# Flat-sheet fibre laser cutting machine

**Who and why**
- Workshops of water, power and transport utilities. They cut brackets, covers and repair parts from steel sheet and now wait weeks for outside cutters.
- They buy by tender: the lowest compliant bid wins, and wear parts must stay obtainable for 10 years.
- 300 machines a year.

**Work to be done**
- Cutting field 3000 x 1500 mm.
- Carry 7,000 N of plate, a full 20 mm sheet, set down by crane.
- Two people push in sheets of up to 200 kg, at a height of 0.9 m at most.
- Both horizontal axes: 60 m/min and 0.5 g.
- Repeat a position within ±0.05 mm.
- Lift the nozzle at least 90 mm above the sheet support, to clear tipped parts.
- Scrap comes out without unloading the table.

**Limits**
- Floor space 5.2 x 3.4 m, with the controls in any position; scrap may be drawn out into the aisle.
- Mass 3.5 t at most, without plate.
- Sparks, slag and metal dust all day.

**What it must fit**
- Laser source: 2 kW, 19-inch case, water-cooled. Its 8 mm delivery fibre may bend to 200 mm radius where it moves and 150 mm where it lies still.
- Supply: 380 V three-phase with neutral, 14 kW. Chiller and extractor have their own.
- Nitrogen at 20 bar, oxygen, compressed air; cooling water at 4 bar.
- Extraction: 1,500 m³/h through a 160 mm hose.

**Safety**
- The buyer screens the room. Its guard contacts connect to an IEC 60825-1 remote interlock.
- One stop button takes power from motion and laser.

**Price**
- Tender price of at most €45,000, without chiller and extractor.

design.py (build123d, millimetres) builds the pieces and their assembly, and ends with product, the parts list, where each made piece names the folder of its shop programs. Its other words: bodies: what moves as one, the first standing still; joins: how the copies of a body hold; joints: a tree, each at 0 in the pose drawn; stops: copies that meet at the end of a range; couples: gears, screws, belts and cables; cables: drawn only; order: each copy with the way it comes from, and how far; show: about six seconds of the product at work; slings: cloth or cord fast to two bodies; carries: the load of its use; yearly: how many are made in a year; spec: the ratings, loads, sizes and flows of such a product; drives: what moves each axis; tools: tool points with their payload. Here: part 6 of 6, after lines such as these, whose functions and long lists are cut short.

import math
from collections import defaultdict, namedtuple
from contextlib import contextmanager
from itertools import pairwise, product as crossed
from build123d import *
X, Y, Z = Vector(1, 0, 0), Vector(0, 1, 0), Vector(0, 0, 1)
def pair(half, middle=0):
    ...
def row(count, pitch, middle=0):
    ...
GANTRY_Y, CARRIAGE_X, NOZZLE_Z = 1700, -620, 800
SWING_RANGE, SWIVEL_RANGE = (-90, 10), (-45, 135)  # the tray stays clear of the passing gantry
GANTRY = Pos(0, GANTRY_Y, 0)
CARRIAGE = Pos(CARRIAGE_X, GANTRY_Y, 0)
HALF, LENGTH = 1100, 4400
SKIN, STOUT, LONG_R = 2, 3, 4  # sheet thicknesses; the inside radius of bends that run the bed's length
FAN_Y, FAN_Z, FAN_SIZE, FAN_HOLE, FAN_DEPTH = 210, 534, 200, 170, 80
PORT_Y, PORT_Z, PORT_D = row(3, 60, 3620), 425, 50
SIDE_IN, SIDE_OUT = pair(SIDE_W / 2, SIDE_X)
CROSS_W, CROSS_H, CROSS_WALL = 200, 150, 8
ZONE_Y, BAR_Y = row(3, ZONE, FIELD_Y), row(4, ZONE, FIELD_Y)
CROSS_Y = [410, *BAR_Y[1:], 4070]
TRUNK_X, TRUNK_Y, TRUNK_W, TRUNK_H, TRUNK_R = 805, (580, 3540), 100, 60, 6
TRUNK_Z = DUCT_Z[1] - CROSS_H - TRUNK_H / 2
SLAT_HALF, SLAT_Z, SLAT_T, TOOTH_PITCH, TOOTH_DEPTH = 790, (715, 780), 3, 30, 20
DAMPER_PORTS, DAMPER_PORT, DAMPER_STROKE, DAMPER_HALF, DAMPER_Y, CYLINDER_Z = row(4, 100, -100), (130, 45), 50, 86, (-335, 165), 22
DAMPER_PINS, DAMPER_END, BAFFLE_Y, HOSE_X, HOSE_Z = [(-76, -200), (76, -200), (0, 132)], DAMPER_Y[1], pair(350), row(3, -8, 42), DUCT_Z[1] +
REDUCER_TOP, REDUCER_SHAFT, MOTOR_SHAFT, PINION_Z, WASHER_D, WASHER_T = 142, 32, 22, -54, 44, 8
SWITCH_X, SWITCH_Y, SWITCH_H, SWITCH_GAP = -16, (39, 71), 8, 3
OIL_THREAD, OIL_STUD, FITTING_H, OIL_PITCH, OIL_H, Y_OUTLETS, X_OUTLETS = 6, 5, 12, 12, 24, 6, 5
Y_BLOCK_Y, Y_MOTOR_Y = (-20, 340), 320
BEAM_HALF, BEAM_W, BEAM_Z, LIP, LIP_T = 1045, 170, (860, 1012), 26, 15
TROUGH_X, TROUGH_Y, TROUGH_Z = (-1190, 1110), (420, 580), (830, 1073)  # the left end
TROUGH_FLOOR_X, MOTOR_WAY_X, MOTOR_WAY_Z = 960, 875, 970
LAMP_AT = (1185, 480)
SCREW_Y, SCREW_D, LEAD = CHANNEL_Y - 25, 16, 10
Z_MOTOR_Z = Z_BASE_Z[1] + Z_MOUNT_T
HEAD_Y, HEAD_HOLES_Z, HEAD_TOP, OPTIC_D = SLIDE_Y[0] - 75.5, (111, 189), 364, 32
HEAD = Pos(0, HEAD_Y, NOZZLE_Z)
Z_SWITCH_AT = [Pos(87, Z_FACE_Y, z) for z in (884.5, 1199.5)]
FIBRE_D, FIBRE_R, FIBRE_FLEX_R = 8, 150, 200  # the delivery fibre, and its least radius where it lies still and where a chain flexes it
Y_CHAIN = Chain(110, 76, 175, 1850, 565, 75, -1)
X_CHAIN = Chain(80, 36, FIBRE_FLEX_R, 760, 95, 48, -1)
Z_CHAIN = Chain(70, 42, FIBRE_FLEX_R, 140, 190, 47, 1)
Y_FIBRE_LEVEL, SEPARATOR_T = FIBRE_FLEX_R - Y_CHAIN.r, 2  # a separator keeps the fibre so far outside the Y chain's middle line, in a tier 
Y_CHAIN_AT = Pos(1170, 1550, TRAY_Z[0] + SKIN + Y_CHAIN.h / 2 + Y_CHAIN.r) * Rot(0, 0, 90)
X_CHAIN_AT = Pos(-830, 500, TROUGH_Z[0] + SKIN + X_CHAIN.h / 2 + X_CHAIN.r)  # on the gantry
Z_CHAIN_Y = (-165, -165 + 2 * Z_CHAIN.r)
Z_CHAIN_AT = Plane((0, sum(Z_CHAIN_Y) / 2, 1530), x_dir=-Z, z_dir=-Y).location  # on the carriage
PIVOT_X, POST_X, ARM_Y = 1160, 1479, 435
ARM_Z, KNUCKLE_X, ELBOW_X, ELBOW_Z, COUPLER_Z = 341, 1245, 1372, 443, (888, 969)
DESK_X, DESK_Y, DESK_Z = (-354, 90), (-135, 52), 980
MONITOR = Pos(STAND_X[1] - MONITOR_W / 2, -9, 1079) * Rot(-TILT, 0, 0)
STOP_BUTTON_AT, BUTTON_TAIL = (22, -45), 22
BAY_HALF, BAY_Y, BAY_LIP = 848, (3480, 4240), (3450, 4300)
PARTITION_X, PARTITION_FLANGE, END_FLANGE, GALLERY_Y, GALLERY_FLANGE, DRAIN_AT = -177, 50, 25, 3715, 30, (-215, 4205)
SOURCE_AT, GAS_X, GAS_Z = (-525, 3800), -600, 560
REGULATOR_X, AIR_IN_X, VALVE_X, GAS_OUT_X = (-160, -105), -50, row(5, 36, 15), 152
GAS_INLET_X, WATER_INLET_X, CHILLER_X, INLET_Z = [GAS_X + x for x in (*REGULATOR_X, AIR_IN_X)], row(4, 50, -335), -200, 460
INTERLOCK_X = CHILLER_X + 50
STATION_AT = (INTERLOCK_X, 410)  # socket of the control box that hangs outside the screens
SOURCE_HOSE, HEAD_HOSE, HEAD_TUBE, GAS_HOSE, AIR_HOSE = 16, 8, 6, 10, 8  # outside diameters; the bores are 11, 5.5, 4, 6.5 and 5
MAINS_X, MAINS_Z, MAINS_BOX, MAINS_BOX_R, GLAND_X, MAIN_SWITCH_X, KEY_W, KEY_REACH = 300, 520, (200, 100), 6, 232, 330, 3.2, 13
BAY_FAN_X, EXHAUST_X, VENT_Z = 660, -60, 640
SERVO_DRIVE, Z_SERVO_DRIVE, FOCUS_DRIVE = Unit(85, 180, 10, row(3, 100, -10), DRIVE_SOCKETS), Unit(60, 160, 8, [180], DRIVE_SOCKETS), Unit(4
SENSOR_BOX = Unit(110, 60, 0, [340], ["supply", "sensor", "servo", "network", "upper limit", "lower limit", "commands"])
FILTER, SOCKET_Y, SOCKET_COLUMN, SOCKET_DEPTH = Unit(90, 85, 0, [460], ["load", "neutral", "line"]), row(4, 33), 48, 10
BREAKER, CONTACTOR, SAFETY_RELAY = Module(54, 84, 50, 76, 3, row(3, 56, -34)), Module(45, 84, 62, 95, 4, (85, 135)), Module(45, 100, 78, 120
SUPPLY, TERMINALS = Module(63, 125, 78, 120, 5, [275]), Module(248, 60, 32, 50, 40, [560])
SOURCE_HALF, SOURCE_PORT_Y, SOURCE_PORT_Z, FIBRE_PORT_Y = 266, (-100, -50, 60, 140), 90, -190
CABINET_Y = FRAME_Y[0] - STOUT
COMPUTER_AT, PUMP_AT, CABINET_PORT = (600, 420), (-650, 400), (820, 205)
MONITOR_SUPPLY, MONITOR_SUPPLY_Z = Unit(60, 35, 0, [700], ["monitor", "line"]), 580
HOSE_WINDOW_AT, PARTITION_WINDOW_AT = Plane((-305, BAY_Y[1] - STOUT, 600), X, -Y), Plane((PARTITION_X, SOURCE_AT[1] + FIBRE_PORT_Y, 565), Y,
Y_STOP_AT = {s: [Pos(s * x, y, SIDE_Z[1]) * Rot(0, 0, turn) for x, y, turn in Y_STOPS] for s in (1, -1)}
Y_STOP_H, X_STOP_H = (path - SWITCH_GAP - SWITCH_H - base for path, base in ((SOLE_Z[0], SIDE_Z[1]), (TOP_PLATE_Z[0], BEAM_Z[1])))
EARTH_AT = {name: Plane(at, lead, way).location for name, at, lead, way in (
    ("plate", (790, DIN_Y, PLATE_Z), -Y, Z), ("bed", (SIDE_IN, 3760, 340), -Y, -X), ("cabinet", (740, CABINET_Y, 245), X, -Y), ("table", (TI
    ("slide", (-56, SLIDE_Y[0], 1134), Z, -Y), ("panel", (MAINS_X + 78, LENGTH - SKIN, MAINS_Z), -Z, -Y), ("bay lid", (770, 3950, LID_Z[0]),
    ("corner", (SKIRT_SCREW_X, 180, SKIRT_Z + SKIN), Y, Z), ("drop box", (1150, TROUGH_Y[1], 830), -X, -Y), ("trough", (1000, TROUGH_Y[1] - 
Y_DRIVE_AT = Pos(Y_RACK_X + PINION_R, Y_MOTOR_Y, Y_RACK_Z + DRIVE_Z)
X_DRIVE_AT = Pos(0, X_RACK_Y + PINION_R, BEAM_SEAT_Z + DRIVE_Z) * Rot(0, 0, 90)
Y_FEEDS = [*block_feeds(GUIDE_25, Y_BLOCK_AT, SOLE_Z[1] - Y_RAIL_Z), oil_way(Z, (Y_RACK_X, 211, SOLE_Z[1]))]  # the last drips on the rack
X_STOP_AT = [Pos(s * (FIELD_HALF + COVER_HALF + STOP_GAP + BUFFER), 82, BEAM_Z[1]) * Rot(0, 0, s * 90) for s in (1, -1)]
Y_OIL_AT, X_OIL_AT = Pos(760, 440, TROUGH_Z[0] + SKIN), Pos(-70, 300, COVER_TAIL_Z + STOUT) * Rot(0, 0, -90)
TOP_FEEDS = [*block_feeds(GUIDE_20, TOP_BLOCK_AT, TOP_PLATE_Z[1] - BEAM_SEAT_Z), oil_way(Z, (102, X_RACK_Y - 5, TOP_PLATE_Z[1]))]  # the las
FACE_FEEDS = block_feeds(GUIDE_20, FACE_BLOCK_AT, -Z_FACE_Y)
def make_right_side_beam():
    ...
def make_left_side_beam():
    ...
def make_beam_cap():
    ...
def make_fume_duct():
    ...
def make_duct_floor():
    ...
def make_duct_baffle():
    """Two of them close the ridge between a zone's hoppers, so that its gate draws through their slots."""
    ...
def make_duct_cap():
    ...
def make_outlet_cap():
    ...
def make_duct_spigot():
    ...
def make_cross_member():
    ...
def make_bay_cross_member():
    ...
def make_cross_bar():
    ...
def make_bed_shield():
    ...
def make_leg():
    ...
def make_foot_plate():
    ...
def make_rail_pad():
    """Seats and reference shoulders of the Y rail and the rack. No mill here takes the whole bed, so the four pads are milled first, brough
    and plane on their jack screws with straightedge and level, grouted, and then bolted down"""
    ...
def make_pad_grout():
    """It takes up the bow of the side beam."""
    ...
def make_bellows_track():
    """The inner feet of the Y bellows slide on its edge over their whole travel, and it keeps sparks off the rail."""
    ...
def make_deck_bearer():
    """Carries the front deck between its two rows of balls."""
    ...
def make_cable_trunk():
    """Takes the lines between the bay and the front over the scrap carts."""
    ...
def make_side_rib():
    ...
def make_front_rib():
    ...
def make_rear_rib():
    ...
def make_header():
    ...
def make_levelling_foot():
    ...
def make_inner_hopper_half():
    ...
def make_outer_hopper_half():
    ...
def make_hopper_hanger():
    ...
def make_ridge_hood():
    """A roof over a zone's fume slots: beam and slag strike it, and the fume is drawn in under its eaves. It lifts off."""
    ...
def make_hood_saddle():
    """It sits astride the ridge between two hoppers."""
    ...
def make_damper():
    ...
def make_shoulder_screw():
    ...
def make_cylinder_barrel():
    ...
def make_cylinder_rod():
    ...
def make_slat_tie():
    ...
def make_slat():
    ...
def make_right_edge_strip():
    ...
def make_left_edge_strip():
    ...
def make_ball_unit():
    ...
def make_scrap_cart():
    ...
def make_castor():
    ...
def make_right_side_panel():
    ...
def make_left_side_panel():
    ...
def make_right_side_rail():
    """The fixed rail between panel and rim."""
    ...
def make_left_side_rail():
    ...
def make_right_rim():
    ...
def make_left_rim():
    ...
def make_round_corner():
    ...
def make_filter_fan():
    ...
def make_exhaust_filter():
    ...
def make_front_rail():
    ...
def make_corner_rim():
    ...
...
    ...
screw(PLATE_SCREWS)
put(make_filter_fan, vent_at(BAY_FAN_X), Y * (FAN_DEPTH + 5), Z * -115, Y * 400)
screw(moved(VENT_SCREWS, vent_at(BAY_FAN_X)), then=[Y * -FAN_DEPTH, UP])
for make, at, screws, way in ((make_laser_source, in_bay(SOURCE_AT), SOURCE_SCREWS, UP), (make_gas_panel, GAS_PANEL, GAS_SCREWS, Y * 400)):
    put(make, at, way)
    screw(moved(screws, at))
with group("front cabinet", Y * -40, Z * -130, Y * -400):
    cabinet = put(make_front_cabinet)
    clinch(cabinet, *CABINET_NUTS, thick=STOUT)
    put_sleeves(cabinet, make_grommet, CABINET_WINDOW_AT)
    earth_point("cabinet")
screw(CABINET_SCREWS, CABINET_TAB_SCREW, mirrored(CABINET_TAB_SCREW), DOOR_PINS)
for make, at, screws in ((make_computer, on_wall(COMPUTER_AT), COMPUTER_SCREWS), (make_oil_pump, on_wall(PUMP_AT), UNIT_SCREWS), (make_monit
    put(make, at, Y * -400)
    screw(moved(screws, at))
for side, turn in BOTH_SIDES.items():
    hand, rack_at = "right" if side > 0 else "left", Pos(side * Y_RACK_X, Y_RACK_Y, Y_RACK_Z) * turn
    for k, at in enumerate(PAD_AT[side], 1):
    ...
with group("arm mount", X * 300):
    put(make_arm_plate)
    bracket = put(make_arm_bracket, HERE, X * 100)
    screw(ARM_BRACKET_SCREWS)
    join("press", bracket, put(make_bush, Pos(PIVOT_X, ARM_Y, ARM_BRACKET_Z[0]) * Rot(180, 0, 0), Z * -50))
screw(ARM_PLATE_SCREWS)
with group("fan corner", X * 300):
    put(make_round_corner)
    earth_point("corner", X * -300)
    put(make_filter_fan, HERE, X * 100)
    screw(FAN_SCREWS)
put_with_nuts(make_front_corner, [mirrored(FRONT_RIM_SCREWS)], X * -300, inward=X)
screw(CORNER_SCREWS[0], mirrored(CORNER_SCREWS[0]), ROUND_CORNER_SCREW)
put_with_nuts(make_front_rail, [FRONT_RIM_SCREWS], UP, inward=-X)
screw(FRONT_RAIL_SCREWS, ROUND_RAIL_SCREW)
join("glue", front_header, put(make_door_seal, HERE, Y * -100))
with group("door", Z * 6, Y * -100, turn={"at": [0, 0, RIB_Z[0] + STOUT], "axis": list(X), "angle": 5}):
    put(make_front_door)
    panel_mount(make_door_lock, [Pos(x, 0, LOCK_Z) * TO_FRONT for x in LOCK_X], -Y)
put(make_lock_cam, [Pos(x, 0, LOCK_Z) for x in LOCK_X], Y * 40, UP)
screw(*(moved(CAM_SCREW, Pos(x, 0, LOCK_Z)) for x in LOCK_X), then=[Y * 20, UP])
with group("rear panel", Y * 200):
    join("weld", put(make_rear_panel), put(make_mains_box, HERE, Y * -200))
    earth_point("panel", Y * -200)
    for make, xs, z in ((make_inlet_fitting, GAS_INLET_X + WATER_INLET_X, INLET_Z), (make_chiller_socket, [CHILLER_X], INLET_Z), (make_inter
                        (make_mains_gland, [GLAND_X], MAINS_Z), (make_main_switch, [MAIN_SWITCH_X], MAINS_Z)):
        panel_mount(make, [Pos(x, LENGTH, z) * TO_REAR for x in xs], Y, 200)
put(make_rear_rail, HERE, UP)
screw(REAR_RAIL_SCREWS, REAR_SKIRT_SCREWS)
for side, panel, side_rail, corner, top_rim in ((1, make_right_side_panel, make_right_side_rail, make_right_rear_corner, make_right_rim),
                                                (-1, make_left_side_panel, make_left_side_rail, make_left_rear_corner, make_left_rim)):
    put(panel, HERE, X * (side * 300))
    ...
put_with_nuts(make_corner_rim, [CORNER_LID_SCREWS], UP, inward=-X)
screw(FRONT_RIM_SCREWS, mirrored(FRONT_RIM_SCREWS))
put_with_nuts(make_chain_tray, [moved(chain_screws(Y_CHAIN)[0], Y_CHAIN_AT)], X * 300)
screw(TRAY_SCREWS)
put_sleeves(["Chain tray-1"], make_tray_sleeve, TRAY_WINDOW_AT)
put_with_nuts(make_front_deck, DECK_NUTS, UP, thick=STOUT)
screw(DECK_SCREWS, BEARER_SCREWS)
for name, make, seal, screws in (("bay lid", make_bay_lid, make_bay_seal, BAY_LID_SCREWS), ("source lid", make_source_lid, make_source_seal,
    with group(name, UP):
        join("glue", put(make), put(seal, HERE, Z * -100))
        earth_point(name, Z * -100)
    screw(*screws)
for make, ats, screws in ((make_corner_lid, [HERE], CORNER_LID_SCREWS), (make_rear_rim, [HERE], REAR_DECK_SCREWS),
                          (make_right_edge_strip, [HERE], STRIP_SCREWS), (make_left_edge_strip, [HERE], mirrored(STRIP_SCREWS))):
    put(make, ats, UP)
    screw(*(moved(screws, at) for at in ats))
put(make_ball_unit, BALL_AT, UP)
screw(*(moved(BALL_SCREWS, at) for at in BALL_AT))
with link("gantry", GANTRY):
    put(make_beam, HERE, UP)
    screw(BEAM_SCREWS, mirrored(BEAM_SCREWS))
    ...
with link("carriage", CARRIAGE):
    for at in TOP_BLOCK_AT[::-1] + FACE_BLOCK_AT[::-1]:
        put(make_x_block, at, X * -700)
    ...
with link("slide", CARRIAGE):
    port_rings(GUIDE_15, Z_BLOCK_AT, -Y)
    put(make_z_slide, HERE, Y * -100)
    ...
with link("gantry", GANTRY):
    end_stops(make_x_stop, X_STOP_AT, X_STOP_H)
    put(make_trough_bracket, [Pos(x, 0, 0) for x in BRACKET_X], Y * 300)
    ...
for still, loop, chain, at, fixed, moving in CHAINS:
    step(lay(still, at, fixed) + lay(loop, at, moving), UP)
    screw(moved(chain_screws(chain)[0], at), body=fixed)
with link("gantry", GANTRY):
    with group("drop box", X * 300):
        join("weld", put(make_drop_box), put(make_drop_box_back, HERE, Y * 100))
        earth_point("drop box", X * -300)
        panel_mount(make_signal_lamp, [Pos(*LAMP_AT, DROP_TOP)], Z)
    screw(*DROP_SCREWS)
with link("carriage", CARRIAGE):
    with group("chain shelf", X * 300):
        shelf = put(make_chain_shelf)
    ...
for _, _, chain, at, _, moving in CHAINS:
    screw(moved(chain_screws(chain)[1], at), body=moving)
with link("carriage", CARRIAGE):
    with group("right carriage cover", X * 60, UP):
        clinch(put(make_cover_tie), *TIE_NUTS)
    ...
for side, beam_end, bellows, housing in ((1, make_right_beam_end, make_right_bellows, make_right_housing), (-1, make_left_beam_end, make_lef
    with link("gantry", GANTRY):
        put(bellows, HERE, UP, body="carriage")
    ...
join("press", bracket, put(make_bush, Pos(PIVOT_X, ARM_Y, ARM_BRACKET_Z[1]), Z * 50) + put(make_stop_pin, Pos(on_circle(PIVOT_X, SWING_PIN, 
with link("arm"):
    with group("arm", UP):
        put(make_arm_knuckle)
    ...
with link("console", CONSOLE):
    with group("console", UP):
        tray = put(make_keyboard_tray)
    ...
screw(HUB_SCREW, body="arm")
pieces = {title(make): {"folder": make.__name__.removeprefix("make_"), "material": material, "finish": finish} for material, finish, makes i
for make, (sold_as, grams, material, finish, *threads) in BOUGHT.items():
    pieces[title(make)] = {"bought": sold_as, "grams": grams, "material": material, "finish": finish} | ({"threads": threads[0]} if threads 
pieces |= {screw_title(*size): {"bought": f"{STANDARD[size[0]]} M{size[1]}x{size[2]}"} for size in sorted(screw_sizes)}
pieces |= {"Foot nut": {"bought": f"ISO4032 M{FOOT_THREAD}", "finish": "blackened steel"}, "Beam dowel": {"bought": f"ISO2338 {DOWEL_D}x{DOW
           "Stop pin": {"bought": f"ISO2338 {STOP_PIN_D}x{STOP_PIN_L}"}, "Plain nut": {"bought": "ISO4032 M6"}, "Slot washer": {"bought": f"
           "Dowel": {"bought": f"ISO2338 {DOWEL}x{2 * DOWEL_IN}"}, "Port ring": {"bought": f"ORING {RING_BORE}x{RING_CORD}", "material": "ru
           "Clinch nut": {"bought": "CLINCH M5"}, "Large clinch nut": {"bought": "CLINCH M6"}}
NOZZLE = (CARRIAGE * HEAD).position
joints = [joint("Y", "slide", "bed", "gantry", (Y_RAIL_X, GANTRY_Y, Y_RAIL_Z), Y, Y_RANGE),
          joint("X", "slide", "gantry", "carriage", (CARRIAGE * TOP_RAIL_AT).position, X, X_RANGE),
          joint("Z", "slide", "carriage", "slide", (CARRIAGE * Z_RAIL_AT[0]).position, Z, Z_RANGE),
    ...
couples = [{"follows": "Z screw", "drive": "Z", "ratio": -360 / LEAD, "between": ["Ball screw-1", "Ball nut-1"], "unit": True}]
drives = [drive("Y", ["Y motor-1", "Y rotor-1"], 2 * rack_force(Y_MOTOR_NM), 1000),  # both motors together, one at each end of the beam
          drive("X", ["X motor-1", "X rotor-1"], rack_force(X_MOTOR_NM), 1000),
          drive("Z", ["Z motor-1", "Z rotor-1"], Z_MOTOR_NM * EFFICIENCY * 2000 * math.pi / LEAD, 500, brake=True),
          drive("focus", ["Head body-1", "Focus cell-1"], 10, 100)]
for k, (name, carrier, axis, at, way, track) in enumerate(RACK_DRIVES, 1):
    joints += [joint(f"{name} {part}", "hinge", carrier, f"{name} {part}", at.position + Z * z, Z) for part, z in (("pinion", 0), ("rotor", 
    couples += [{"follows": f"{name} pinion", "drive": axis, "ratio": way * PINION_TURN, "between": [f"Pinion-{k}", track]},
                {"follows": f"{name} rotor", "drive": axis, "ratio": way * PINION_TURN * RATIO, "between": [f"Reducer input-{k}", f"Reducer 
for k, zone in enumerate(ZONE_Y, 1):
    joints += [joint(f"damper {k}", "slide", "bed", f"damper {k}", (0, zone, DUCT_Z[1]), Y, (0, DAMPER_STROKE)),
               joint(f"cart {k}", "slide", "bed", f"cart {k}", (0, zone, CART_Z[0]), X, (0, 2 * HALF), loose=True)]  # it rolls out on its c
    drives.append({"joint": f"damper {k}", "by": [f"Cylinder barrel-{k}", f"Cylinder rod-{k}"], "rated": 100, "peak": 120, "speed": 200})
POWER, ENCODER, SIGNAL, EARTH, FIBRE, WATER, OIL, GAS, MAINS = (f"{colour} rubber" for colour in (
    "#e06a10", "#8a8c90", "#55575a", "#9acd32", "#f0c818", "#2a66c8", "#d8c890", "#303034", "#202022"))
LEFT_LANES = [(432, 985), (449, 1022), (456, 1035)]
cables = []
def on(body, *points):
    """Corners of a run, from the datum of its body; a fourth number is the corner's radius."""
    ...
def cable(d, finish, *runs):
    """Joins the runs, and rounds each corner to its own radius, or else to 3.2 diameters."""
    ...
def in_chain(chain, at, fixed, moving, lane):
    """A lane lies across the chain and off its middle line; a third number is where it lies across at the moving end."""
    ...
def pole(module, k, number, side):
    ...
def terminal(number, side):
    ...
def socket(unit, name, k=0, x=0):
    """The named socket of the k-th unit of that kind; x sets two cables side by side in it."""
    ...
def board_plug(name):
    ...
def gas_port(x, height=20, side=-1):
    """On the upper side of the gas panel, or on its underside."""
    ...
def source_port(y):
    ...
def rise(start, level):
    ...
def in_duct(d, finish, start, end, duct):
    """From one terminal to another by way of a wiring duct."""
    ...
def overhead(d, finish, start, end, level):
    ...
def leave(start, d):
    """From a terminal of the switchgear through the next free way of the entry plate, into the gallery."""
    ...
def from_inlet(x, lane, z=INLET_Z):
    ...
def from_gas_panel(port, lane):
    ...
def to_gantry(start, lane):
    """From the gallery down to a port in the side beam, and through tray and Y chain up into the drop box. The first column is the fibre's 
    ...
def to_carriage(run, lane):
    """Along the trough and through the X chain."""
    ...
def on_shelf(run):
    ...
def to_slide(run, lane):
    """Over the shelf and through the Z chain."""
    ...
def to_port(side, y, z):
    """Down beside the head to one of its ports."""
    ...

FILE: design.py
def to_window(side, x, y, level, z, lane):
    """From the drop box to a window of the trough; what goes left keeps to the front wall, out of the X chain's way."""
    if side > 0:
        return [(1060, y, level), (x + 70, y, z), (x, y, z)]
    return [(1060, y, level), (930, *lane), (160 - x, *lane), (70 - x, lane[0], z), (-x, lane[0], z)]


def switch_tail(at, height):
    return (at * Pos(SWITCH_X, SWITCH_Y[0], height + SWITCH_H / 2)).position


def under_bed(start, lane):
    """From the gallery down through its notch, and forward through the trunk."""
    layer, column = divmod(lane, 7)
    x, y, z = row(7, 9, TRUNK_X + 4)[column], (PORT_Y[0] + 30, PORT_Y[1] + 30)[layer], pair(10, TRUNK_Z)[1 - layer]
    return [*start, (x, y, 570), (x, y, z), (x, TRUNK_Y[0] - 30, z)]


def into_cabinet(run, x, z):
    port = (CABINET_PORT[0] + x, CABINET_PORT[1] + z)
    return [*run, (port[0], 400, port[1]), (port[0], 250, port[1])]


AXIS_DRIVES = [(SERVO_DRIVE, 0), (SERVO_DRIVE, 1), (SERVO_DRIVE, 2), (Z_SERVO_DRIVE, 0)]  # Y right, Y left, X and Z
Y_COLUMNS, PORT_RING = row(8, 12), 15.5
LUG = {name: (at * Pos(LUG_END)).position for name, at in EARTH_AT.items()}

# 400 V 3N~ 32 A, five cores: gland, main switch, filter, then three breakers; the neutral goes from the filter to its terminals.
#   The first breaker (16 A) feeds contactor 1 and the four servo drives (8 A; 17 A peak to a motor; the Z drive lies between one phase and neutral),
#   the second (16 A) contactor 2 and the laser source (11 A), the third (6 A) the 230 V terminals, between phase and neutral: computer, oil pump, both fans and the 24 V and 12 V supplies.
# Earth: from the gland straight to the earth terminals, and from these to plate, rear panel, lids, bed, slats, front cabinet and fan corner, and along the chains to drop box, trough and Z slide.
# 24 V 10 A: relay board with valves, lamp and limit switches (2 A), safety relay (0.5 A), height controller (1 A), focus drive (3 A), and the Z brake by way of its drive's relay (0.4 A).
# 12 V 3 A, in the front compartment, with its mains looped on from the computer's: the monitor (1.7 A), by a lead of its own beside the video cable.
# Stop buttons, on the console and on the control box outside the screens: their contacts lie in series, in two channels, and go to the safety relay. It drops both contactors and the drives' safe torque off, whereupon the Z brake closes, and it takes the 24 V from the board's
#   relays for laser enable, oxygen, nitrogen and the dump valve, and from the focus drive. It closes again only at the reset button, and only if both contactors' mirror contacts show them open.
#   Without torque or mains, the X and Y drives short their motors through their dynamic brakes.
# Interlock: the two guard contacts of the screened work area come in at the rear socket, and lie in series with the stop buttons', one in each channel.
# Height: a short coaxial lead takes the nozzle to the preamplifier on the head. That and both Z switches go to the height controller, which feeds them, runs the Z drive by +-10 V and enable and reads its encoder back.
#   The computer sets the gap over the network cable, and calls for following or lifting by way of the board.
# Each servo drive has a power cable (orange; that of Z holds the brake's pair) and an encoder cable (light grey) to its motor. One cable takes the focus drive's motor, encoder and limit cores to the head.
# The computer's control cable ends on the relay board. It takes the X and Y switches, which also go on to their drives, the start button, the stop's and the source's state, and the chiller's
cable(14, MAINS, on("bed", (GLAND_X, LENGTH + 150, 7), (GLAND_X, LENGTH + 90, 7), (GLAND_X, LENGTH + 90, MAINS_Z), (GLAND_X, LENGTH + 26, MAINS_Z)))
cable(14, MAINS, on("bed", (GLAND_X, LENGTH - 12, MAINS_Z), (GLAND_X, LENGTH - 110, MAINS_Z), (MAIN_SWITCH_X - 4, LENGTH - 110, MAINS_Z), (MAIN_SWITCH_X - 4, LENGTH - 55, MAINS_Z)))
overhead(12, MAINS, [(MAIN_SWITCH_X + 5, LENGTH - 55, MAINS_Z + 5), (MAIN_SWITCH_X + 5, 4190, MAINS_Z + 5), (MAIN_SWITCH_X + 5, 4190, 620)], socket(FILTER, "line"), 620)
overhead(4, MAINS, rise(socket(FILTER, "neutral"), 560), terminal(10, 1), 560)
for k in range(3):
    in_duct(8, MAINS, socket(FILTER, "load", x=5 * (k - 1)), pole(BREAKER, k, 1, 1), 1)
for k in range(2):
    in_duct(7, MAINS, pole(BREAKER, k, 1, -1), pole(CONTACTOR, k, 1, -1), 0)
    in_duct(3, SIGNAL, pole(SAFETY_RELAY, 0, 1 - k, -1), pole(CONTACTOR, k, 3, -1), 0)  # coil
    in_duct(3, SIGNAL, pole(SAFETY_RELAY, 0, 1 - k, 1), pole(CONTACTOR, k, 3, 1), 1)  # mirror contact
in_duct(7, MAINS, pole(CONTACTOR, 0, 1, 1), terminal(0, 1), 1)
in_duct(5, MAINS, pole(BREAKER, 2, 1, -1), terminal(12, -1), 0)
in_duct(5, MAINS, terminal(14, -1), pole(SUPPLY, 0, 1, -1), 0)
in_duct(4, SIGNAL, pole(SUPPLY, 0, 3, -1), terminal(24, -1), 0)
in_duct(4, SIGNAL, pole(SAFETY_RELAY, 0, 4, -1), terminal(30, -1), 0)  # both channels of the safe torque off
in_duct(5, SIGNAL, pole(SAFETY_RELAY, 0, 4, 1), board_plug("safety"), 1)
for n, (unit, k) in enumerate(AXIS_DRIVES):
    in_duct(7, MAINS, terminal(2 + 2 * n, 1), socket(unit, "power", k, -5), 1)
    overhead(4, SIGNAL, rise(terminal(30 + n, 1), 640), socket(unit, "safety", k, -4), 640)
for n, (unit, k) in enumerate([*AXIS_DRIVES[:3], (FOCUS_DRIVE, 0)]):
    overhead(5, SIGNAL, rise(board_plug(f"drive {n + 1}"), 648 + 5 * n), socket(unit, "control", k), 648 + 5 * n)
for start, end in ((terminal(25, 1), pole(SAFETY_RELAY, 0, 5, 1)), (terminal(26, 1), socket(SENSOR_BOX, "supply")),
                   (pole(SAFETY_RELAY, 0, 4, 1), socket(FOCUS_DRIVE, "power")), (terminal(28, 1), board_plug("supply"))):  # the stop cuts the focus drive's 24 V
    in_duct(4, SIGNAL, start, end, 1)
overhead(4, SIGNAL, rise(terminal(24, 1), 630), socket(Z_SERVO_DRIVE, "safety", x=4), 630)  # 24 V for the brake
overhead(7, SIGNAL, rise(socket(SENSOR_BOX, "servo"), 635), socket(Z_SERVO_DRIVE, "control"), 635)  # speed command, enable and encoder return
overhead(5, SIGNAL, rise(board_plug("height"), 580), socket(SENSOR_BOX, "commands"), 580)
FAN_PLUG = (HALF - FAN_DEPTH, FAN_Y, FAN_Z - 79)
x, y, z = (vent_at(BAY_FAN_X) * Pos(FAN_PLUG)).position
cable(6, MAINS, on("bed", *rise(terminal(20, 1), z), (x, y - 60, z), (x, y, z)))

# earth
overhead(4, EARTH, [(GLAND_X, LENGTH - 12, MAINS_Z - 8), (GLAND_X, 4340, 505), (265, 4270, 505), (265, 4215, 505), (265, 4215, 600)], terminal(39, 1), 600)
x, y, z = LUG["panel"]
overhead(4, EARTH, [(x, y, z), (x, y, z - 15), (x, 4340, z - 15), (345, 4270, 505), (345, 4215, 505), (345, 4215, 606)], terminal(38, 1), 606)
overhead(4, EARTH, [LUG["plate"], LUG["plate"] - Y * 20, LUG["plate"] + (0, -20, 75)], terminal(39, -1), LUG["plate"].Z + 75)
overhead(4, EARTH, [LUG["bay lid"], LUG["bay lid"] - Y * 40, LUG["bay lid"] + (0, -40, -120), LUG["bay lid"] + (0, 80, -120)], terminal(37, 1), LUG["bay lid"].Z - 120)  # with slack, to lift the lid
x, y, z = LUG["source lid"]
cable(4, EARTH, on("bed", *leave(terminal(36, 1), 4), (PARTITION_X + 60, y + 20, 600), (x + 90, y + 20, 600), (x + 40, y, z), (x, y, z)))
x, y, z = LUG["table"]
cable(4, EARTH, on("bed", *leave(terminal(37, -1), 4), (20, 3520, 560), (20, 3520, 475), (20, 3468, 475), (x, 3468, 475), (x, 3472, z), (x, y, z)))
x, y, z = LUG["bed"]
cable(4, EARTH, on("bed", *leave(terminal(36, -1), 4), (835, 3650, 570), (835, 3650, z), (x, y - 40, z), (x, y, z)))
run = into_cabinet(under_bed(leave(terminal(38, -1), 4), 11), -11, -11)
cable(4, EARTH, on("bed", *run, (*run[-1][:2], LUG["cabinet"].Z), (run[-1][0], LUG["cabinet"].Y, LUG["cabinet"].Z), LUG["cabinet"]))
x, y, z = LUG["corner"]
cable(4, EARTH, on("bed", LUG["cabinet"], LUG["cabinet"] + X * 20, LUG["cabinet"] + (20, -65, 0), (x, y + 28, LUG["cabinet"].Z), (x, y + 28, z), (x, y, z)))
x, y, z = LUG["drop box"]
run = to_gantry(leave(terminal(35, -1), 4), 21)
cable(4, EARTH, run[:-1], on("gantry", (*tuple(run[-1][1] - GANTRY.position)[:2], z - 35), (x - 25, y - 35, z), (x - 25, y, z), (x, y, z)))
cable(4, EARTH, on("gantry", (x, y, z), (x - 25, y - 8, z), LUG["trough"] + (30, -8, 0), LUG["trough"]))
x, y, z = LUG["slide"]
cable(4, EARTH, to_slide(to_carriage(on("gantry", LUG["trough"], LUG["trough"] + X * 25, LUG["trough"] + (25, -35, 20)), 12), (-22, 7)), on("slide", (x, Z_CHAIN_Y[0], 1240), (x, y, z + 30), (x, y, z)))

# the source's supply and control, valves and chiller
for d, finish, start, y, level in ((8, MAINS, pole(CONTACTOR, 1, 1, 1), SOURCE_PORT_Y[1], 576), (5, SIGNAL, board_plug("laser"), SOURCE_PORT_Y[0], 556)):
    (x, y, z), lane = source_port(y), PARTITION_WINDOW_AT.origin.Y + 30
    cable(d, finish, on("bed", *leave(start, d), (PARTITION_X + 60, lane, level), (x + 35, lane, level), (x + 35, y, level), (x + 35, y, z), (x, y, z)))
for d, name, run in ((6, "valves", from_gas_panel(gas_port(VALVE_X[0], 35), 9)), (5, "pressure", from_gas_panel(gas_port(GAS_OUT_X + 15, 90), 10)), (5, "chiller", from_inlet(CHILLER_X, 11))):
    cable(d, SIGNAL, on("bed", *leave(board_plug(name), d), *run[::-1]))

# cooling water for the source; oxygen, nitrogen and air to the gas panel; the dampers' air runs in copper tube
SOURCE_HOSE_R, SOURCE_HOSE_X, SOURCE_HOSE_Z = 3 * SOURCE_HOSE, pair(10, -280), 560
for k, (inlet, lane, y) in enumerate(zip(WATER_INLET_X[2:], SOURCE_HOSE_X, SOURCE_PORT_Y[2:])):
    (x, y, z), turn_y = source_port(y), LENGTH - 24 - SOURCE_HOSE_R
    beside = x + SOURCE_HOSE_R
    way = [(lane, BAY_Y[1] - 30, SOURCE_HOSE_Z), (beside, y + 170, z)] if k else [(lane, BAY_Y[1] - 70, SOURCE_HOSE_Z), (beside, y + 200, SOURCE_HOSE_Z), (beside, y + 120, SOURCE_HOSE_Z)]  # the first passes over the second
    corners = [(inlet, LENGTH - 22, INLET_Z), (inlet, turn_y, INLET_Z), (lane, turn_y, SOURCE_HOSE_Z), *way, (beside, y, z), (x, y, z)]
    cable(SOURCE_HOSE, WATER, on("bed", *[(*p, SOURCE_HOSE_R) for p in corners]))
for x, d in zip(GAS_INLET_X, (GAS_HOSE, GAS_HOSE, AIR_HOSE)):
    port = gas_port(x - GAS_X, side=1)
    cable(d, GAS, on("bed", (x, LENGTH - 22, INLET_Z), (x, port[1], INLET_Z), port))
for k, zone in enumerate(ZONE_Y):
    for n, (side, port_y) in enumerate(((1, 240), (-1, 320))):
        x, run = side * HOSE_X[k], from_gas_panel(gas_port(VALVE_X[2 + k] + 8 * side), 3 * n + k)
        cable(5, "copper", on("bed", *run, (x, *run[-1][1:]), (x, run[-1][1], HOSE_Z), (x, zone + port_y, HOSE_Z), (side * 13, zone + port_y, HOSE_Z)))

# Y motors, X limit switches and lamp
MOTOR_LINES = (("power", 10, POWER), ("encoder", 7, ENCODER))
for k, side in enumerate(BOTH_SIDES):
    for n, (name, d, finish) in enumerate(MOTOR_LINES):
        run, z = to_gantry(leave(socket(SERVO_DRIVE, name, k, 4), d), 18 + n - 3 * k), Y_DRIVE_AT.position.Z + REDUCER_TOP + Y_SERVO.plugs[n]
        (_, y, level), plug = run[-1][1] - GANTRY.position, Y_DRIVE_AT.position.X - Y_SERVO.size / 2 - PLUG
        way = to_window(side, MOTOR_WAY_X, y, level, z, LEFT_LANES[n])
        cable(d, finish, run, on("gantry", *way, (side * MOTOR_WAY_X, Y_MOTOR_Y, z), (side * plug, Y_MOTOR_Y, z)))
    run = to_gantry(leave(board_plug(f"X limit {k + 1}"), 4), 20 - 3 * k)
    (_, y, level), tail = run[-1][1] - GANTRY.position, switch_tail(X_STOP_AT[k], X_STOP_H)
    x, back, end = MOTOR_WAY_X - 15, BEAM_W + 5, side * (BEAM_HALF - 13)
    cable(4, SIGNAL, run, on("gantry", *to_window(side, x, y, level, MOTOR_WAY_Z, LEFT_LANES[2]), (side * x, back, MOTOR_WAY_Z), (end, back, MOTOR_WAY_Z), (end, back, tail.Z), (end, tail.Y, tail.Z), tail))
cable(4, SIGNAL, to_gantry(leave(board_plug("lamp"), 4), 14), on("gantry", (*LAMP_AT, 1000), (*LAMP_AT, TROUGH_Z[1] + SKIN - 30)))

# X and Z motors, Z limit switches
for n, (name, d, finish) in enumerate(MOTOR_LINES):
    run, height = to_carriage(to_gantry(leave(socket(SERVO_DRIVE, name, 2, 4), d), 12 + n), n), X_DRIVE_AT.position.Z + REDUCER_TOP + X_SERVO.plugs[n]
    (y, z), x = on_shelf(run), -55 + 14 * n
    cable(d, finish, run, on("carriage", (x, y, z), (-8, 330, height), (-8, X_DRIVE_AT.position.Y + X_SERVO.size / 2 + PLUG, height)))
    d = min(d, 8)
    run, height = to_carriage(to_gantry(leave(socket(Z_SERVO_DRIVE, name, x=4), d), 9 + n), 2 + n), Z_MOTOR_Z + Z_SERVO.plugs[n]
    (y, z), x = on_shelf(run), 80 + 10 * n
    cable(d, finish, run, on("carriage", (x, y, z), (x, y, height), (x, SCREW_Y, height), (Z_SERVO.size / 2 + PLUG, SCREW_Y, height)))
    run, (_, y_end, z_end) = to_carriage(to_gantry(leave(socket(SENSOR_BOX, ("lower limit", "upper limit")[n]), 4), 8 + 3 * n), 4 + n), Z_SWITCH_AT[n].position + (0, -9, 9)
    (y, z), past, x = on_shelf(run), y_end - 15 * (1 - n), 90 + 10 * n
    cable(4, SIGNAL, run, on("carriage", (x, y, z), (x, y, 1296 - 6 * n), (x, past, 1296 - 6 * n), (x, past, z_end + 60), (x, y_end, z_end + 20), (x, y_end, z_end)))

# to the head: the water cools first the fibre plug, then the head; cutting gas; focus motor; height sensor
(x, y, inflow), outflow = HEAD.position + (PLUG_HOSE_X, 0, PLUG_PORT_Z[0]), NOZZLE_Z + PLUG_PORT_Z[1]
cable(HEAD_HOSE, WATER, to_slide(to_carriage(to_gantry(from_inlet(WATER_INLET_X[0], 6), 3), 6), (23, -7)), on("slide", (x, y, inflow + 50), (x, y, inflow + ADAPTER_L)))
port, adapter_mouth = HEAD.position + (HEAD_PORT_X, *HEAD_PORTS[0]), (HEAD_PORTS[1][0], HEAD_PORTS[1][1] + ADAPTER_L)
cable(HEAD_TUBE, WATER, on("slide", (PLUG_PORT_X, y, outflow), (x, y, outflow), (x, y, outflow - 35), port + Z * 25, port))
HEAD_LINES = ((HEAD_HOSE, WATER, from_inlet(WATER_INLET_X[1], 7), 4, 7, (14, -7), 1, adapter_mouth), (GAS_HOSE, GAS, from_gas_panel(gas_port(GAS_OUT_X), 8), 6, 8, (4, -7), 1, HEAD_PORTS[2]),
              (8, POWER, leave(socket(FOCUS_DRIVE, "head"), 8), 7, 9, (-6, -7), 1, HEAD_PORTS[3]), (5, SIGNAL, leave(socket(SENSOR_BOX, "sensor"), 5), 22, 11, (-13, 7), -1, PREAMP_OUT))
for d, finish, start, y_lane, x_lane, z_lane, side, port in HEAD_LINES:
    cable(d, finish, to_slide(to_carriage(to_gantry(start, y_lane), x_lane), z_lane), to_port(side, *port))
cable(3, SIGNAL, on("slide", *(HEAD.position + (-HEAD_PORT_X, *end) for end in (PREAMP_IN, SENSOR_PORT))))  # coaxial, with SMA plugs

# the fibre is laid in first, with the chains' lids open; it is bent no tighter than FIBRE_FLEX_R in the chains, and than FIBRE_R between them
START, Y_RUN, X_RUN = source_port(FIBRE_PORT_Y), in_chain(Y_CHAIN, Y_CHAIN_AT, "bed", "gantry", (Y_COLUMNS[0], Y_FIBRE_LEVEL)), in_chain(X_CHAIN, GANTRY * X_CHAIN_AT, "gantry", "carriage", (30.5, 0))
(LANE_X, _, LANE_Z), (SHELF_Y, SHELF_LANE_Z), DROP_Y, Z_LANE = Y_RUN[0][1], on_shelf(X_RUN), 567, (25.5, 7, 0)
DROP_LEAN, SHELF_CLIMB = 60, 25  # it runs aslant in the drop box and over the shelf, so that two bends have room in each; those over the shelf run out in the end brackets


def wide(body, *points):
    return on(body, *[(*p, FIBRE_R) for p in points])


cable(FIBRE_D, FIBRE, wide("bed", START, (0, START[1], START[2]), (450, PORT_Y[2], START[2]), (720, PORT_Y[2], PORT_Z + PORT_RING), (LANE_X, PORT_Y[2], PORT_Z + PORT_RING), (LANE_X, 3420, LANE_Z)), Y_RUN,
      wide("gantry", (LANE_X, DROP_Y, Y_RUN[-1][1].Z), (LANE_X - DROP_LEAN, DROP_Y, 1040), (700, DROP_Y, 1040), (100, SHELF_Y, X_RUN[0][1].Z)), X_RUN[:-1],
      wide("carriage", (Z_LANE[0], SHELF_Y, SHELF_LANE_Z), (Z_LANE[0], Z_CHAIN_Y[1] + Z_LANE[1], SHELF_LANE_Z + SHELF_CLIMB)), in_chain(Z_CHAIN, CARRIAGE * Z_CHAIN_AT, "carriage", "slide", Z_LANE)[1:],
      wide("slide", (0, Z_CHAIN_Y[0] - Z_LANE[1], 1315), (0, HEAD_Y, 1265), (0, HEAD_Y, NOZZLE_Z + HEAD_TOP + FIBRE_PLUG_H)))

# computer, pump and fan in the front compartment
COMPUTER_FACE_X, COMPUTER_Y, COMPUTER_MAINS_Z = COMPUTER_AT[0] + 128, CABINET_Y - 47, -60
for d, finish, start, lane, spot, z in ((7, MAINS, terminal(16, -1), 0, (-12, 0), COMPUTER_MAINS_Z), (9, SIGNAL, board_plug("computer"), 1, (0, 0), -20), (5, SIGNAL, socket(SENSOR_BOX, "network"), 9, (-11, 11), 10)):
    run = into_cabinet(under_bed(leave(start, d), lane), *spot)
    cable(d, finish, on("bed", *run, (*run[-1][:2], COMPUTER_AT[1] + z), (COMPUTER_FACE_X, COMPUTER_Y, COMPUTER_AT[1] + z)))
run = into_cabinet(under_bed(leave(terminal(18, -1), 6), 2), 0, -12)
cable(6, MAINS, on("bed", *run, (PUMP_AT[0], *run[-1][1:]), (PUMP_AT[0], run[-1][1], PUMP_AT[1] - 68)))
run = into_cabinet(under_bed(leave(terminal(20, -1), 6), 3), 13, 0)
cable(6, MAINS, on("bed", *run, (*run[-1][:2], 300), (run[-1][0], *FAN_PLUG[1:]), FAN_PLUG))


def from_console(start, x, y):
    """Down the post, along the arm and down its pivot, then in under the side beam."""
    return (on("console", *start, (x, y, DESK_Z + 10), (x, y, COUPLER_Z[0]))
            + on("arm", (POST_X + x, ARM_Y + y, ELBOW_Z), (POST_X + x, ARM_Y + y, ARM_WAY_Z - x), (PIVOT_X + x, ARM_Y + y, ARM_WAY_Z - x), (PIVOT_X + x, ARM_Y + y, ARM_Z - 20))
            + on("bed", (PIVOT_X + x, ARM_Y + y, 190 - x)))


cable(7, SIGNAL, from_console([(MONITOR * Pos(65, 10, z)).position for z in (3, -22)], 0, 5),
      on("bed", (CABINET_PORT[0], ARM_Y + 5, 190), (CABINET_PORT[0], 360, CABINET_PORT[1] + 13), (CABINET_PORT[0], 225, CABINET_PORT[1] + 13), (CABINET_PORT[0], 225, COMPUTER_AT[1] + 40), (COMPUTER_FACE_X, 225, COMPUTER_AT[1] + 40)))
SUPPLY_OUT, SUPPLY_IN = ((MONITOR_SUPPLY_AT * Pos(*spot, MONITOR_SUPPLY.height - SOCKET_DEPTH)).position for spot in socket_spots(MONITOR_SUPPLY).values())
x, y, z = COMPUTER_FACE_X, COMPUTER_Y - 7, COMPUTER_AT[1] + COMPUTER_MAINS_Z
cable(6, MAINS, on("bed", (x, y, z), (x + 35, y, z), (x + 35, y - 50, z), (SUPPLY_IN.X, y - 50, SUPPLY_IN.Z), SUPPLY_IN))
(x, y), port_x, port_z = (8, -1), CABINET_PORT[0] + 11, CABINET_PORT[1] + 11
cable(4, SIGNAL, from_console([(MONITOR * Pos(80, 10, z)).position for z in (3, -22)], x, y),
      on("bed", (SIDE_IN + 60, ARM_Y + y, 190 - x), (SIDE_IN, ARM_Y + y, port_z), (port_x, 360, port_z), (port_x, SUPPLY_OUT.Y, port_z), (port_x, SUPPLY_OUT.Y, SUPPLY_OUT.Z - 80),
         (port_x, SUPPLY_OUT.Y - 40, SUPPLY_OUT.Z), SUPPLY_OUT - Y * 40, SUPPLY_OUT))
x, y, run = -5, -5, under_bed(leave(pole(SAFETY_RELAY, 0, 2, 1), 4), 4)  # the console's stop button
start = [(MONITOR * Pos(STOP_BUTTON_AT[0], depth, STOP_BUTTON_AT[1])).position for depth in (BUTTON_TAIL, BUTTON_TAIL + 21)]
cable(4, SIGNAL, from_console([start[0], (*start[1], 10), (x, y, start[1].Z)], x, y), on("bed", (run[-1][0], ARM_Y + y, 190 - x), *run[::-1]))
for k, (d, end) in enumerate(((4, board_plug("buttons")), (5, pole(SAFETY_RELAY, 0, 3, 1)))):  # the control box: start; reset and the second stop button
    cable(d, SIGNAL, on("bed", *leave(end, d), *from_inlet(STATION_AT[0] + 6 * k - 3, 12 + k, STATION_AT[1])[::-1]))

# Y limit switches: the leads keep out of the slag. The front ones come down behind the bed shields, and the left ones cross clipped under the first and the last cross member
for k, (side, end) in enumerate(crossed(BOTH_SIDES, (0, 1))):
    tail, run = switch_tail(Y_STOP_AT[side][end], Y_STOP_H), under_bed(leave(board_plug(f"Y limit {k + 1}"), 4), (13, 12, 7, 8)[k])
    (lane, _, z), turn_y, x, back, top = run[-1], (360, 4240)[end], side * (845, 900)[end], 27 - 54 * end, 670
    behind, under = (CROSS_Y[0] + CROSS_W / 2 + more for more in (12, -20))
    front = [(x, behind, top), (x, behind, z), *[(x, under, z), (lane, under, z)] * (side < 0)]
    way = ([(x, turn_y, z), (x, CROSS_Y[-1], z), (lane, CROSS_Y[-1], z)] if end else front) + run[-2::-1]
    cable(4, SIGNAL, on("bed", tail, (tail.X, turn_y + 2 * back, tail.Z), (tail.X, turn_y + back, top), (tail.X, turn_y, top), (x, turn_y, top), *way))

# the work area's interlock
cable(5, SIGNAL, on("bed", *leave(pole(SAFETY_RELAY, 0, 2, -1), 5), *from_inlet(INTERLOCK_X, 14)[::-1]))


# oil: one main line runs from the pump through the gantry's distributor to the carriage's; each metered outlet feeds one block or rack
def oil_outlet(at, outlets, k, level):
    return rise(tuple((at * Pos(row(outlets, OIL_PITCH)[k], 0, OIL_H)).position), level)


def oil_inlet(at):
    return [tuple((at * Pos(0, y, OIL_H / 2)).position) for y in (40, 8)]


def fitting_mouth(way):
    return Vector(way.points[0]) + way.way * FITTING_H


run = into_cabinet(under_bed([], 10), 11, -11)
run = to_gantry([(PUMP_AT[0] + 30, run[-1][1], PUMP_AT[1] - 68), (PUMP_AT[0] + 30, *run[-1][1:]), *run[::-1]], 5)
(_, y, level), mouth = run[-1][1] - GANTRY.position, oil_inlet(Y_OIL_AT)

cable(6, OIL, run, on("gantry", (1060, y, level), (900, y, mouth[0][2]), (mouth[0][0], y, mouth[0][2]), mouth[1]))
for side, (k, way) in crossed(BOTH_SIDES, enumerate(Y_FEEDS)):
    (x, y, top), z, low = fitting_mouth(way), 945 + 5 * k, 748
    start, lane, down = oil_outlet(Y_OIL_AT, Y_OUTLETS, 5 - k if side > 0 else k, z), min(x, 925), 936 + 24 * (k == 2)
    cable(4, OIL, on("gantry", *start, (side * 892, start[0][1], z), (side * 892, 402, z), (side * down, 402, z), (side * down, 402, low), (side * lane, 402, low),
                     (side * lane, y, low), *[(side * x, y, low)] * (x > lane), (side * x, y, top)))
start, mouth = Y_OIL_AT.position + (-44, 0, OIL_H / 2), oil_inlet(X_OIL_AT)
run = to_carriage(on("gantry", start, start - X * 40, (640, 510, start.Z + 10)), 10)
cable(6, OIL, run, on("carriage", (mouth[0][0], *on_shelf(run)), *mouth))
for k, way in enumerate(TOP_FEEDS + FACE_FEEDS):
    (x, y, z), on_face = fitting_mouth(way), way in FACE_FEEDS
    level = 1245 + 5 * k + 20 * on_face
    start = oil_outlet(X_OIL_AT, X_OUTLETS, k, level)
    cable(4, OIL, on("carriage", *start, (x, start[0][1], level), *([(x, y - 16, level), (x, y - 16, z)] if on_face else [(x, y, level)]), (x, y, z)))


def copies(make):
    piece = make()
    return [at * piece for at in places[title(make)]]


def screws_of(kind, d, length):
    piece = make_screw(kind, d, length)
    return [at * piece for at in places[screw_title(kind, d, length)]]


def head_port(k):
    return list(NOZZLE + (HEAD_PORT_X, *HEAD_PORTS[k]) - Z * 2)


def plug_port(k):
    return list(NOZZLE + (PLUG_PORT_X - 2, 0, PLUG_PORT_Z[k]))


if __name__ == "__main__":
    assembly = Compound(children=[
        *copies(make_duct_floor),  # Duct floor
        *copies(make_fume_duct),  # Fume duct
        *copies(make_outlet_cap),  # Outlet cap
        *copies(make_duct_cap),  # Duct cap
        *copies(make_duct_baffle),  # Duct baffle
        *copies(make_duct_spigot),  # Duct spigot
        *copies(make_cross_member),  # Cross member
        *copies(make_bay_cross_member),  # Bay cross member
        *copies(make_right_side_beam),  # Right side beam
        *copies(make_beam_cap),  # Beam cap
        *copies(make_leg),  # Leg
        *copies(make_side_rib),  # Side rib
        *copies(make_front_rib),  # Front rib
        *copies(make_rear_rib),  # Rear rib
        *copies(make_foot_plate),  # Foot plate
        *copies(make_left_side_beam),  # Left side beam
        *copies(make_cross_bar),  # Cross bar
        *copies(make_bed_shield),  # Bed shield
        *copies(make_header),  # Header
        *copies(make_deck_bearer),  # Deck bearer
        *copies(make_bellows_track),  # Bellows track
        *copies(make_cable_trunk),  # Cable trunk
        *copies(make_trunk_sleeve),  # Trunk sleeve
        *copies(make_beam_sleeve),  # Beam sleeve
        *copies(make_serrated_washer),  # Serrated washer
        *copies(make_earth_lug),  # Earth lug
        *copies(make_levelling_foot),  # Levelling foot
        *copies(make_foot_nut),  # Foot nut
        *copies(make_air_sleeve),  # Air sleeve
        *copies(make_damper),  # Damper
        *copies(make_shoulder_screw),  # Shoulder screw
        *copies(make_cylinder_barrel),  # Cylinder barrel
        *copies(make_cylinder_rod),  # Cylinder rod
        *copies(make_plain_nut),  # Plain nut
        *copies(make_inner_hopper_half),  # Inner hopper half
        *copies(make_outer_hopper_half),  # Outer hopper half
        *copies(make_hopper_hanger),  # Hopper hanger
        *copies(make_ridge_hood),  # Ridge hood
        *copies(make_hood_saddle),  # Hood saddle
        *copies(make_scrap_cart),  # Scrap cart
        *copies(make_large_clinch_nut),  # Large clinch nut
        *copies(make_castor),  # Castor
        *copies(make_slat_tie),  # Slat tie
        *copies(make_slat),  # Slat
        *copies(make_bay_tub),  # Bay tub
        *copies(make_clinch_nut),  # Clinch nut
        *copies(make_source_end_wall),  # Source end wall
        *copies(make_bay_partition),  # Bay partition
        *copies(make_gallery_wall),  # Gallery wall
        *copies(make_bay_end_wall),  # Bay end wall
        *copies(make_hose_sleeve),  # Hose sleeve
        *copies(make_cable_sleeve),  # Cable sleeve
        *copies(make_cable_entry),  # Cable entry
        *copies(make_notch_trim),  # Notch trim
        *copies(make_mains_seal),  # Mains seal
        *copies(make_exhaust_filter),  # Exhaust filter
        *copies(make_electrical_plate),  # Electrical plate
        *copies(make_servo_drive),  # Servo drive
        *copies(make_z_servo_drive),  # Z servo drive
        *copies(make_focus_drive),  # Focus drive
        *copies(make_height_controller),  # Height controller
        *copies(make_mains_filter),  # Mains filter
        *copies(make_top_hat_rail),  # Top hat rail
        *copies(make_wireway),  # Wireway
        *copies(make_breaker),  # Breaker
        *copies(make_control_breaker),  # Control breaker
        *copies(make_contactor),  # Contactor
        *copies(make_safety_relay),  # Safety relay
        *copies(make_power_supply),  # Power supply
        *copies(make_terminal_strip),  # Terminal strip
        *copies(make_board_pillar),  # Board pillar
        *copies(make_relay_board),  # Relay board
        *copies(make_filter_fan),  # Filter fan
        *copies(make_laser_source),  # Laser source
        *copies(make_gas_panel),  # Gas panel
        *copies(make_front_cabinet),  # Front cabinet
        *copies(make_grommet),  # Grommet
        *copies(make_computer),  # Computer
        *copies(make_oil_pump),  # Oil pump
        *copies(make_monitor_supply),  # Monitor supply
        *copies(make_rail_pad),  # Rail pad
        *copies(make_pad_grout),  # Pad grout
        *copies(make_y_rail),  # Y rail
        *copies(make_y_rack),  # Y rack
        *copies(make_y_block),  # Y block
        *copies(make_port_ring),  # Port ring
        *copies(make_right_sole_plate),  # Right sole plate
        *copies(make_dowel),  # Dowel
        *copies(make_riser),  # Riser
        *copies(make_oil_fitting),  # Oil fitting
        *copies(make_beam_dowel),  # Beam dowel
        *copies(make_draw_bar),  # Draw bar
        *copies(make_motor_plate),  # Motor plate
        *copies(make_reducer_housing),  # Reducer housing
        *copies(make_reducer_output),  # Reducer output
        *copies(make_reducer_input),  # Reducer input
        *copies(make_pinion_key),  # Pinion key
        *copies(make_pinion),  # Pinion
        *copies(make_pinion_washer),  # Pinion washer
        *copies(make_y_motor),  # Y motor
        *copies(make_y_rotor),  # Y rotor
        *copies(make_slot_washer),  # Slot washer
        *copies(make_spark_guard),  # Spark guard
        *copies(make_y_stop),  # Y stop
        *copies(make_buffer),  # Buffer
        *copies(make_limit_switch),  # Limit switch
        *copies(make_right_front_bellows),  # Right front bellows
        *copies(make_right_rear_bellows),  # Right rear bellows
        *copies(make_left_sole_plate),  # Left sole plate
        *copies(make_left_front_bellows),  # Left front bellows
        *copies(make_left_rear_bellows),  # Left rear bellows
        *copies(make_arm_plate),  # Arm plate
        *copies(make_arm_bracket),  # Arm bracket
        *copies(make_bush),  # Bush
        *copies(make_round_corner),  # Round corner
        *copies(make_front_corner),  # Front corner
        *copies(make_front_rail),  # Front rail
        *copies(make_door_seal),  # Door seal
        *copies(make_front_door),  # Front door
        *copies(make_door_lock),  # Door lock
        *copies(make_panel_nut),  # Panel nut
        *copies(make_lock_cam),  # Lock cam
        *copies(make_rear_panel),  # Rear panel
        *copies(make_mains_box),  # Mains box
        *copies(make_inlet_fitting),  # Inlet fitting
        *copies(make_chiller_socket),  # Chiller socket
        *copies(make_interlock_socket),  # Interlock socket
        *copies(make_station_socket),  # Station socket
        *copies(make_mains_gland),  # Mains gland
        *copies(make_main_switch),  # Main switch
        *copies(make_rear_rail),  # Rear rail
        *copies(make_right_side_panel),  # Right side panel
        *copies(make_right_side_rail),  # Right side rail
        *copies(make_right_rear_corner),  # Right rear corner
        *copies(make_right_rim),  # Right rim
        *copies(make_left_side_panel),  # Left side panel
        *copies(make_left_side_rail),  # Left side rail
        *copies(make_left_rear_corner),  # Left rear corner
        *copies(make_left_rim),  # Left rim
        *copies(make_corner_rim),  # Corner rim
        *copies(make_chain_tray),  # Chain tray
        *copies(make_tray_sleeve),  # Tray sleeve
        *copies(make_front_deck),  # Front deck
        *copies(make_bay_lid),  # Bay lid
        *copies(make_bay_seal),  # Bay seal
        *copies(make_source_lid),  # Source lid
        *copies(make_source_seal),  # Source seal
        *copies(make_corner_lid),  # Corner lid
        *copies(make_rear_rim),  # Rear rim
        *copies(make_right_edge_strip),  # Right edge strip
        *copies(make_left_edge_strip),  # Left edge strip
        *copies(make_ball_unit),  # Ball unit
        *copies(make_beam),  # Beam
        *copies(make_x_rail),  # X rail
        *copies(make_x_rack),  # X rack
        *copies(make_x_block),  # X block
        *copies(make_carriage_plate),  # Carriage plate
        *copies(make_x_motor),  # X motor
        *copies(make_x_rotor),  # X rotor
        *copies(make_z_base),  # Z base
        *copies(make_z_rail),  # Z rail
        *copies(make_z_block),  # Z block
        *copies(make_z_stop),  # Z stop
        *copies(make_z_pad),  # Z pad
        *copies(make_z_switch),  # Z switch
        *copies(make_ball_screw),  # Ball screw
        *copies(make_ball_nut),  # Ball nut
        *copies(make_nut_block),  # Nut block
        *copies(make_grease_nipple),  # Grease nipple
        *copies(make_lower_support),  # Lower support
        *copies(make_upper_support),  # Upper support
        *copies(make_screw_lock_nut),  # Screw lock nut
        *copies(make_coupling),  # Coupling
        *copies(make_z_motor_mount),  # Z motor mount
        *copies(make_z_motor),  # Z motor
        *copies(make_z_rotor),  # Z rotor
        *copies(make_chain_post),  # Chain post
        *copies(make_z_slide),  # Z slide
        *copies(make_chain_mast),  # Chain mast
        *copies(make_head_body),  # Head body
        *copies(make_head_window),  # Head window
        *copies(make_collimator),  # Collimator
        *copies(make_focus_cell),  # Focus cell
        *copies(make_ceramic_ring),  # Ceramic ring
        *copies(make_nozzle),  # Nozzle
        *copies(make_fibre_plug),  # Fibre plug
        *copies(make_hose_elbow),  # Hose elbow
        *copies(make_hose_adapter),  # Hose adapter
        *copies(make_preamplifier),  # Preamplifier
        *copies(make_x_stop),  # X stop
        *copies(make_trough_bracket),  # Trough bracket
        *copies(make_chain_trough),  # Chain trough
        *copies(make_trough_back),  # Trough back
        *copies(make_oil_distributor),  # Oil distributor
        *copies(make_y_chain_run),  # Y chain run
        *copies(make_y_chain_loop),  # Y chain loop
        *copies(make_x_chain_run),  # X chain run
        *copies(make_x_chain_loop),  # X chain loop
        *copies(make_z_chain_bracket),  # Z chain bracket
        *copies(make_z_chain_loop),  # Z chain loop
        *copies(make_drop_box),  # Drop box
        *copies(make_drop_box_back),  # Drop box back
        *copies(make_signal_lamp),  # Signal lamp
        *copies(make_chain_shelf),  # Chain shelf
        *copies(make_carriage_distributor),  # Carriage distributor
        *copies(make_cover_tie),  # Cover tie
        *copies(make_right_carriage_cover),  # Right carriage cover
        *copies(make_left_carriage_cover),  # Left carriage cover
        *copies(make_head_cover),  # Head cover
        *copies(make_head_hatch),  # Head hatch
        *copies(make_right_bellows),  # Right bellows
        *copies(make_right_beam_end),  # Right beam end
        *copies(make_leg_cover),  # Leg cover
        *copies(make_right_housing),  # Right housing
        *copies(make_left_bellows),  # Left bellows
        *copies(make_left_beam_end),  # Left beam end
        *copies(make_left_housing),  # Left housing
        *copies(make_stop_pin),  # Stop pin
        *copies(make_arm_knuckle),  # Arm knuckle
        *copies(make_arm_tube),  # Arm tube
        *copies(make_arm_elbow),  # Arm elbow
        *copies(make_arm_post),  # Arm post
        *copies(make_post_cap),  # Post cap
        *copies(make_arm_pivot),  # Arm pivot
        *copies(make_keyboard_tray),  # Keyboard tray
        *copies(make_console_hub),  # Console hub
        *copies(make_monitor_stand),  # Monitor stand
        *copies(make_button_box),  # Button box
        *copies(make_stop_button),  # Stop button
        *copies(make_monitor_case),  # Monitor case
        *copies(make_monitor),  # Monitor
        *copies(make_stand_lid),  # Stand lid
        *copies(make_keyboard),  # Keyboard
        *copies(make_mouse),  # Mouse
        *screws_of("Button", 4, 8),  # Button screw M4x8
        *screws_of("Button", 4, 10),  # Button screw M4x10
        *screws_of("Button", 4, 12),  # Button screw M4x12
        *screws_of("Button", 5, 8),  # Button screw M5x8
        *screws_of("Button", 5, 10),  # Button screw M5x10
        *screws_of("Button", 5, 12),  # Button screw M5x12
        *screws_of("Button", 5, 16),  # Button screw M5x16
        *screws_of("Button", 6, 10),  # Button screw M6x10
        *screws_of("Button", 6, 12),  # Button screw M6x12
        *screws_of("Button", 6, 16),  # Button screw M6x16
        *screws_of("Cap", 3, 6),  # Cap screw M3x6
        *screws_of("Cap", 3, 10),  # Cap screw M3x10
        *screws_of("Cap", 3, 12),  # Cap screw M3x12
        *screws_of("Cap", 3, 30),  # Cap screw M3x30
        *screws_of("Cap", 4, 12),  # Cap screw M4x12
        *screws_of("Cap", 4, 20),  # Cap screw M4x20
        *screws_of("Cap", 5, 6),  # Cap screw M5x6
        *screws_of("Cap", 5, 10),  # Cap screw M5x10
        *screws_of("Cap", 5, 16),  # Cap screw M5x16
        *screws_of("Cap", 5, 20),  # Cap screw M5x20
        *screws_of("Cap", 5, 30),  # Cap screw M5x30
        *screws_of("Cap", 5, 35),  # Cap screw M5x35
        *screws_of("Cap", 6, 12),  # Cap screw M6x12
        *screws_of("Cap", 6, 16),  # Cap screw M6x16
        *screws_of("Cap", 6, 20),  # Cap screw M6x20
        *screws_of("Cap", 6, 25),  # Cap screw M6x25
        *screws_of("Cap", 6, 30),  # Cap screw M6x30
        *screws_of("Cap", 6, 40),  # Cap screw M6x40
        *screws_of("Cap", 8, 25),  # Cap screw M8x25
        *screws_of("Cap", 8, 30),  # Cap screw M8x30
        *screws_of("Cap", 8, 50),  # Cap screw M8x50
        *screws_of("Cap", 8, 60),  # Cap screw M8x60
        *screws_of("Cap", 10, 25),  # Cap screw M10x25
        *screws_of("Flat", 5, 16),  # Flat screw M5x16
        *screws_of("Flat", 8, 25),  # Flat screw M8x25
        *screws_of("Set", 5, 8),  # Set screw M5x8
        *screws_of("Set", 6, 20),  # Set screw M6x20
        *screws_of("Set", 8, 16),  # Set screw M8x16
    ])

product = {
    "name": "Fibre laser cutting machine 3015",
    "yearly": 300,
    "pieces": pieces,
    "bodies": dict(bodies),
    "joins": joins,
    "joints": joints,
    "couples": couples,
    "drives": drives,
    "stops": [{"joint": "swing", "at": a, "between": ["Arm knuckle-1", "Stop pin-1"]} for a in SWING_RANGE]
             + [{"joint": "swivel", "at": a, "between": ["Post cap-1", "Stop pin-2"]} for a in SWIVEL_RANGE],
    "slings": [[f"{hand} {end} bellows-1", "bed", "gantry"] for hand in ("Right", "Left") for end in ("front", "rear")] + [[f"{end} bellows-1", "gantry", "carriage"] for end in ("Right", "Left")],
    "cables": cables,
    "order": order,
    "tools": [{"on": "Nozzle-1", "at": list(NOZZLE), "payload_kg": 0}],
    "carries": [{"on": slats, "newtons": 7000}],
    "show": [{"move": {"Z": 44}, "seconds": 0.4},
             {"move": {"X": 150, "damper 1": DAMPER_STROKE}, "seconds": 0.5},
             {"move": {"Z": SLAT_Z[1] + 2 - NOZZLE_Z, "focus": -8}, "seconds": 0.4},
             {"move": {"X": 1200}, "seconds": 1.1, "steady": True},
             {"move": {"Y": 1520, "damper 1": 0, "damper 3": DAMPER_STROKE}, "seconds": 1.7, "steady": True},
             {"move": {"X": 150}, "seconds": 1.1, "steady": True},
             {"move": {"Z": 44, "focus": 0}, "seconds": 0.4},
             {"move": {"Y": 0, "X": 0, "Z": 0, "damper 3": 0}, "seconds": 1.3}],
    "spec": {"grams": 3000000, "volts": 380, "watts": 14000,
             "flows": [{"of": "nitrogen", "bar": 20, "in": head_port(2), "out": list(NOZZLE + Z), "bore": 1.5}, {"of": "water", "bar": 4, "in": head_port(0), "out": head_port(1), "bore": 3},
                       {"of": "water", "bar": 4, "in": plug_port(0), "out": plug_port(1), "bore": 3}]},
}
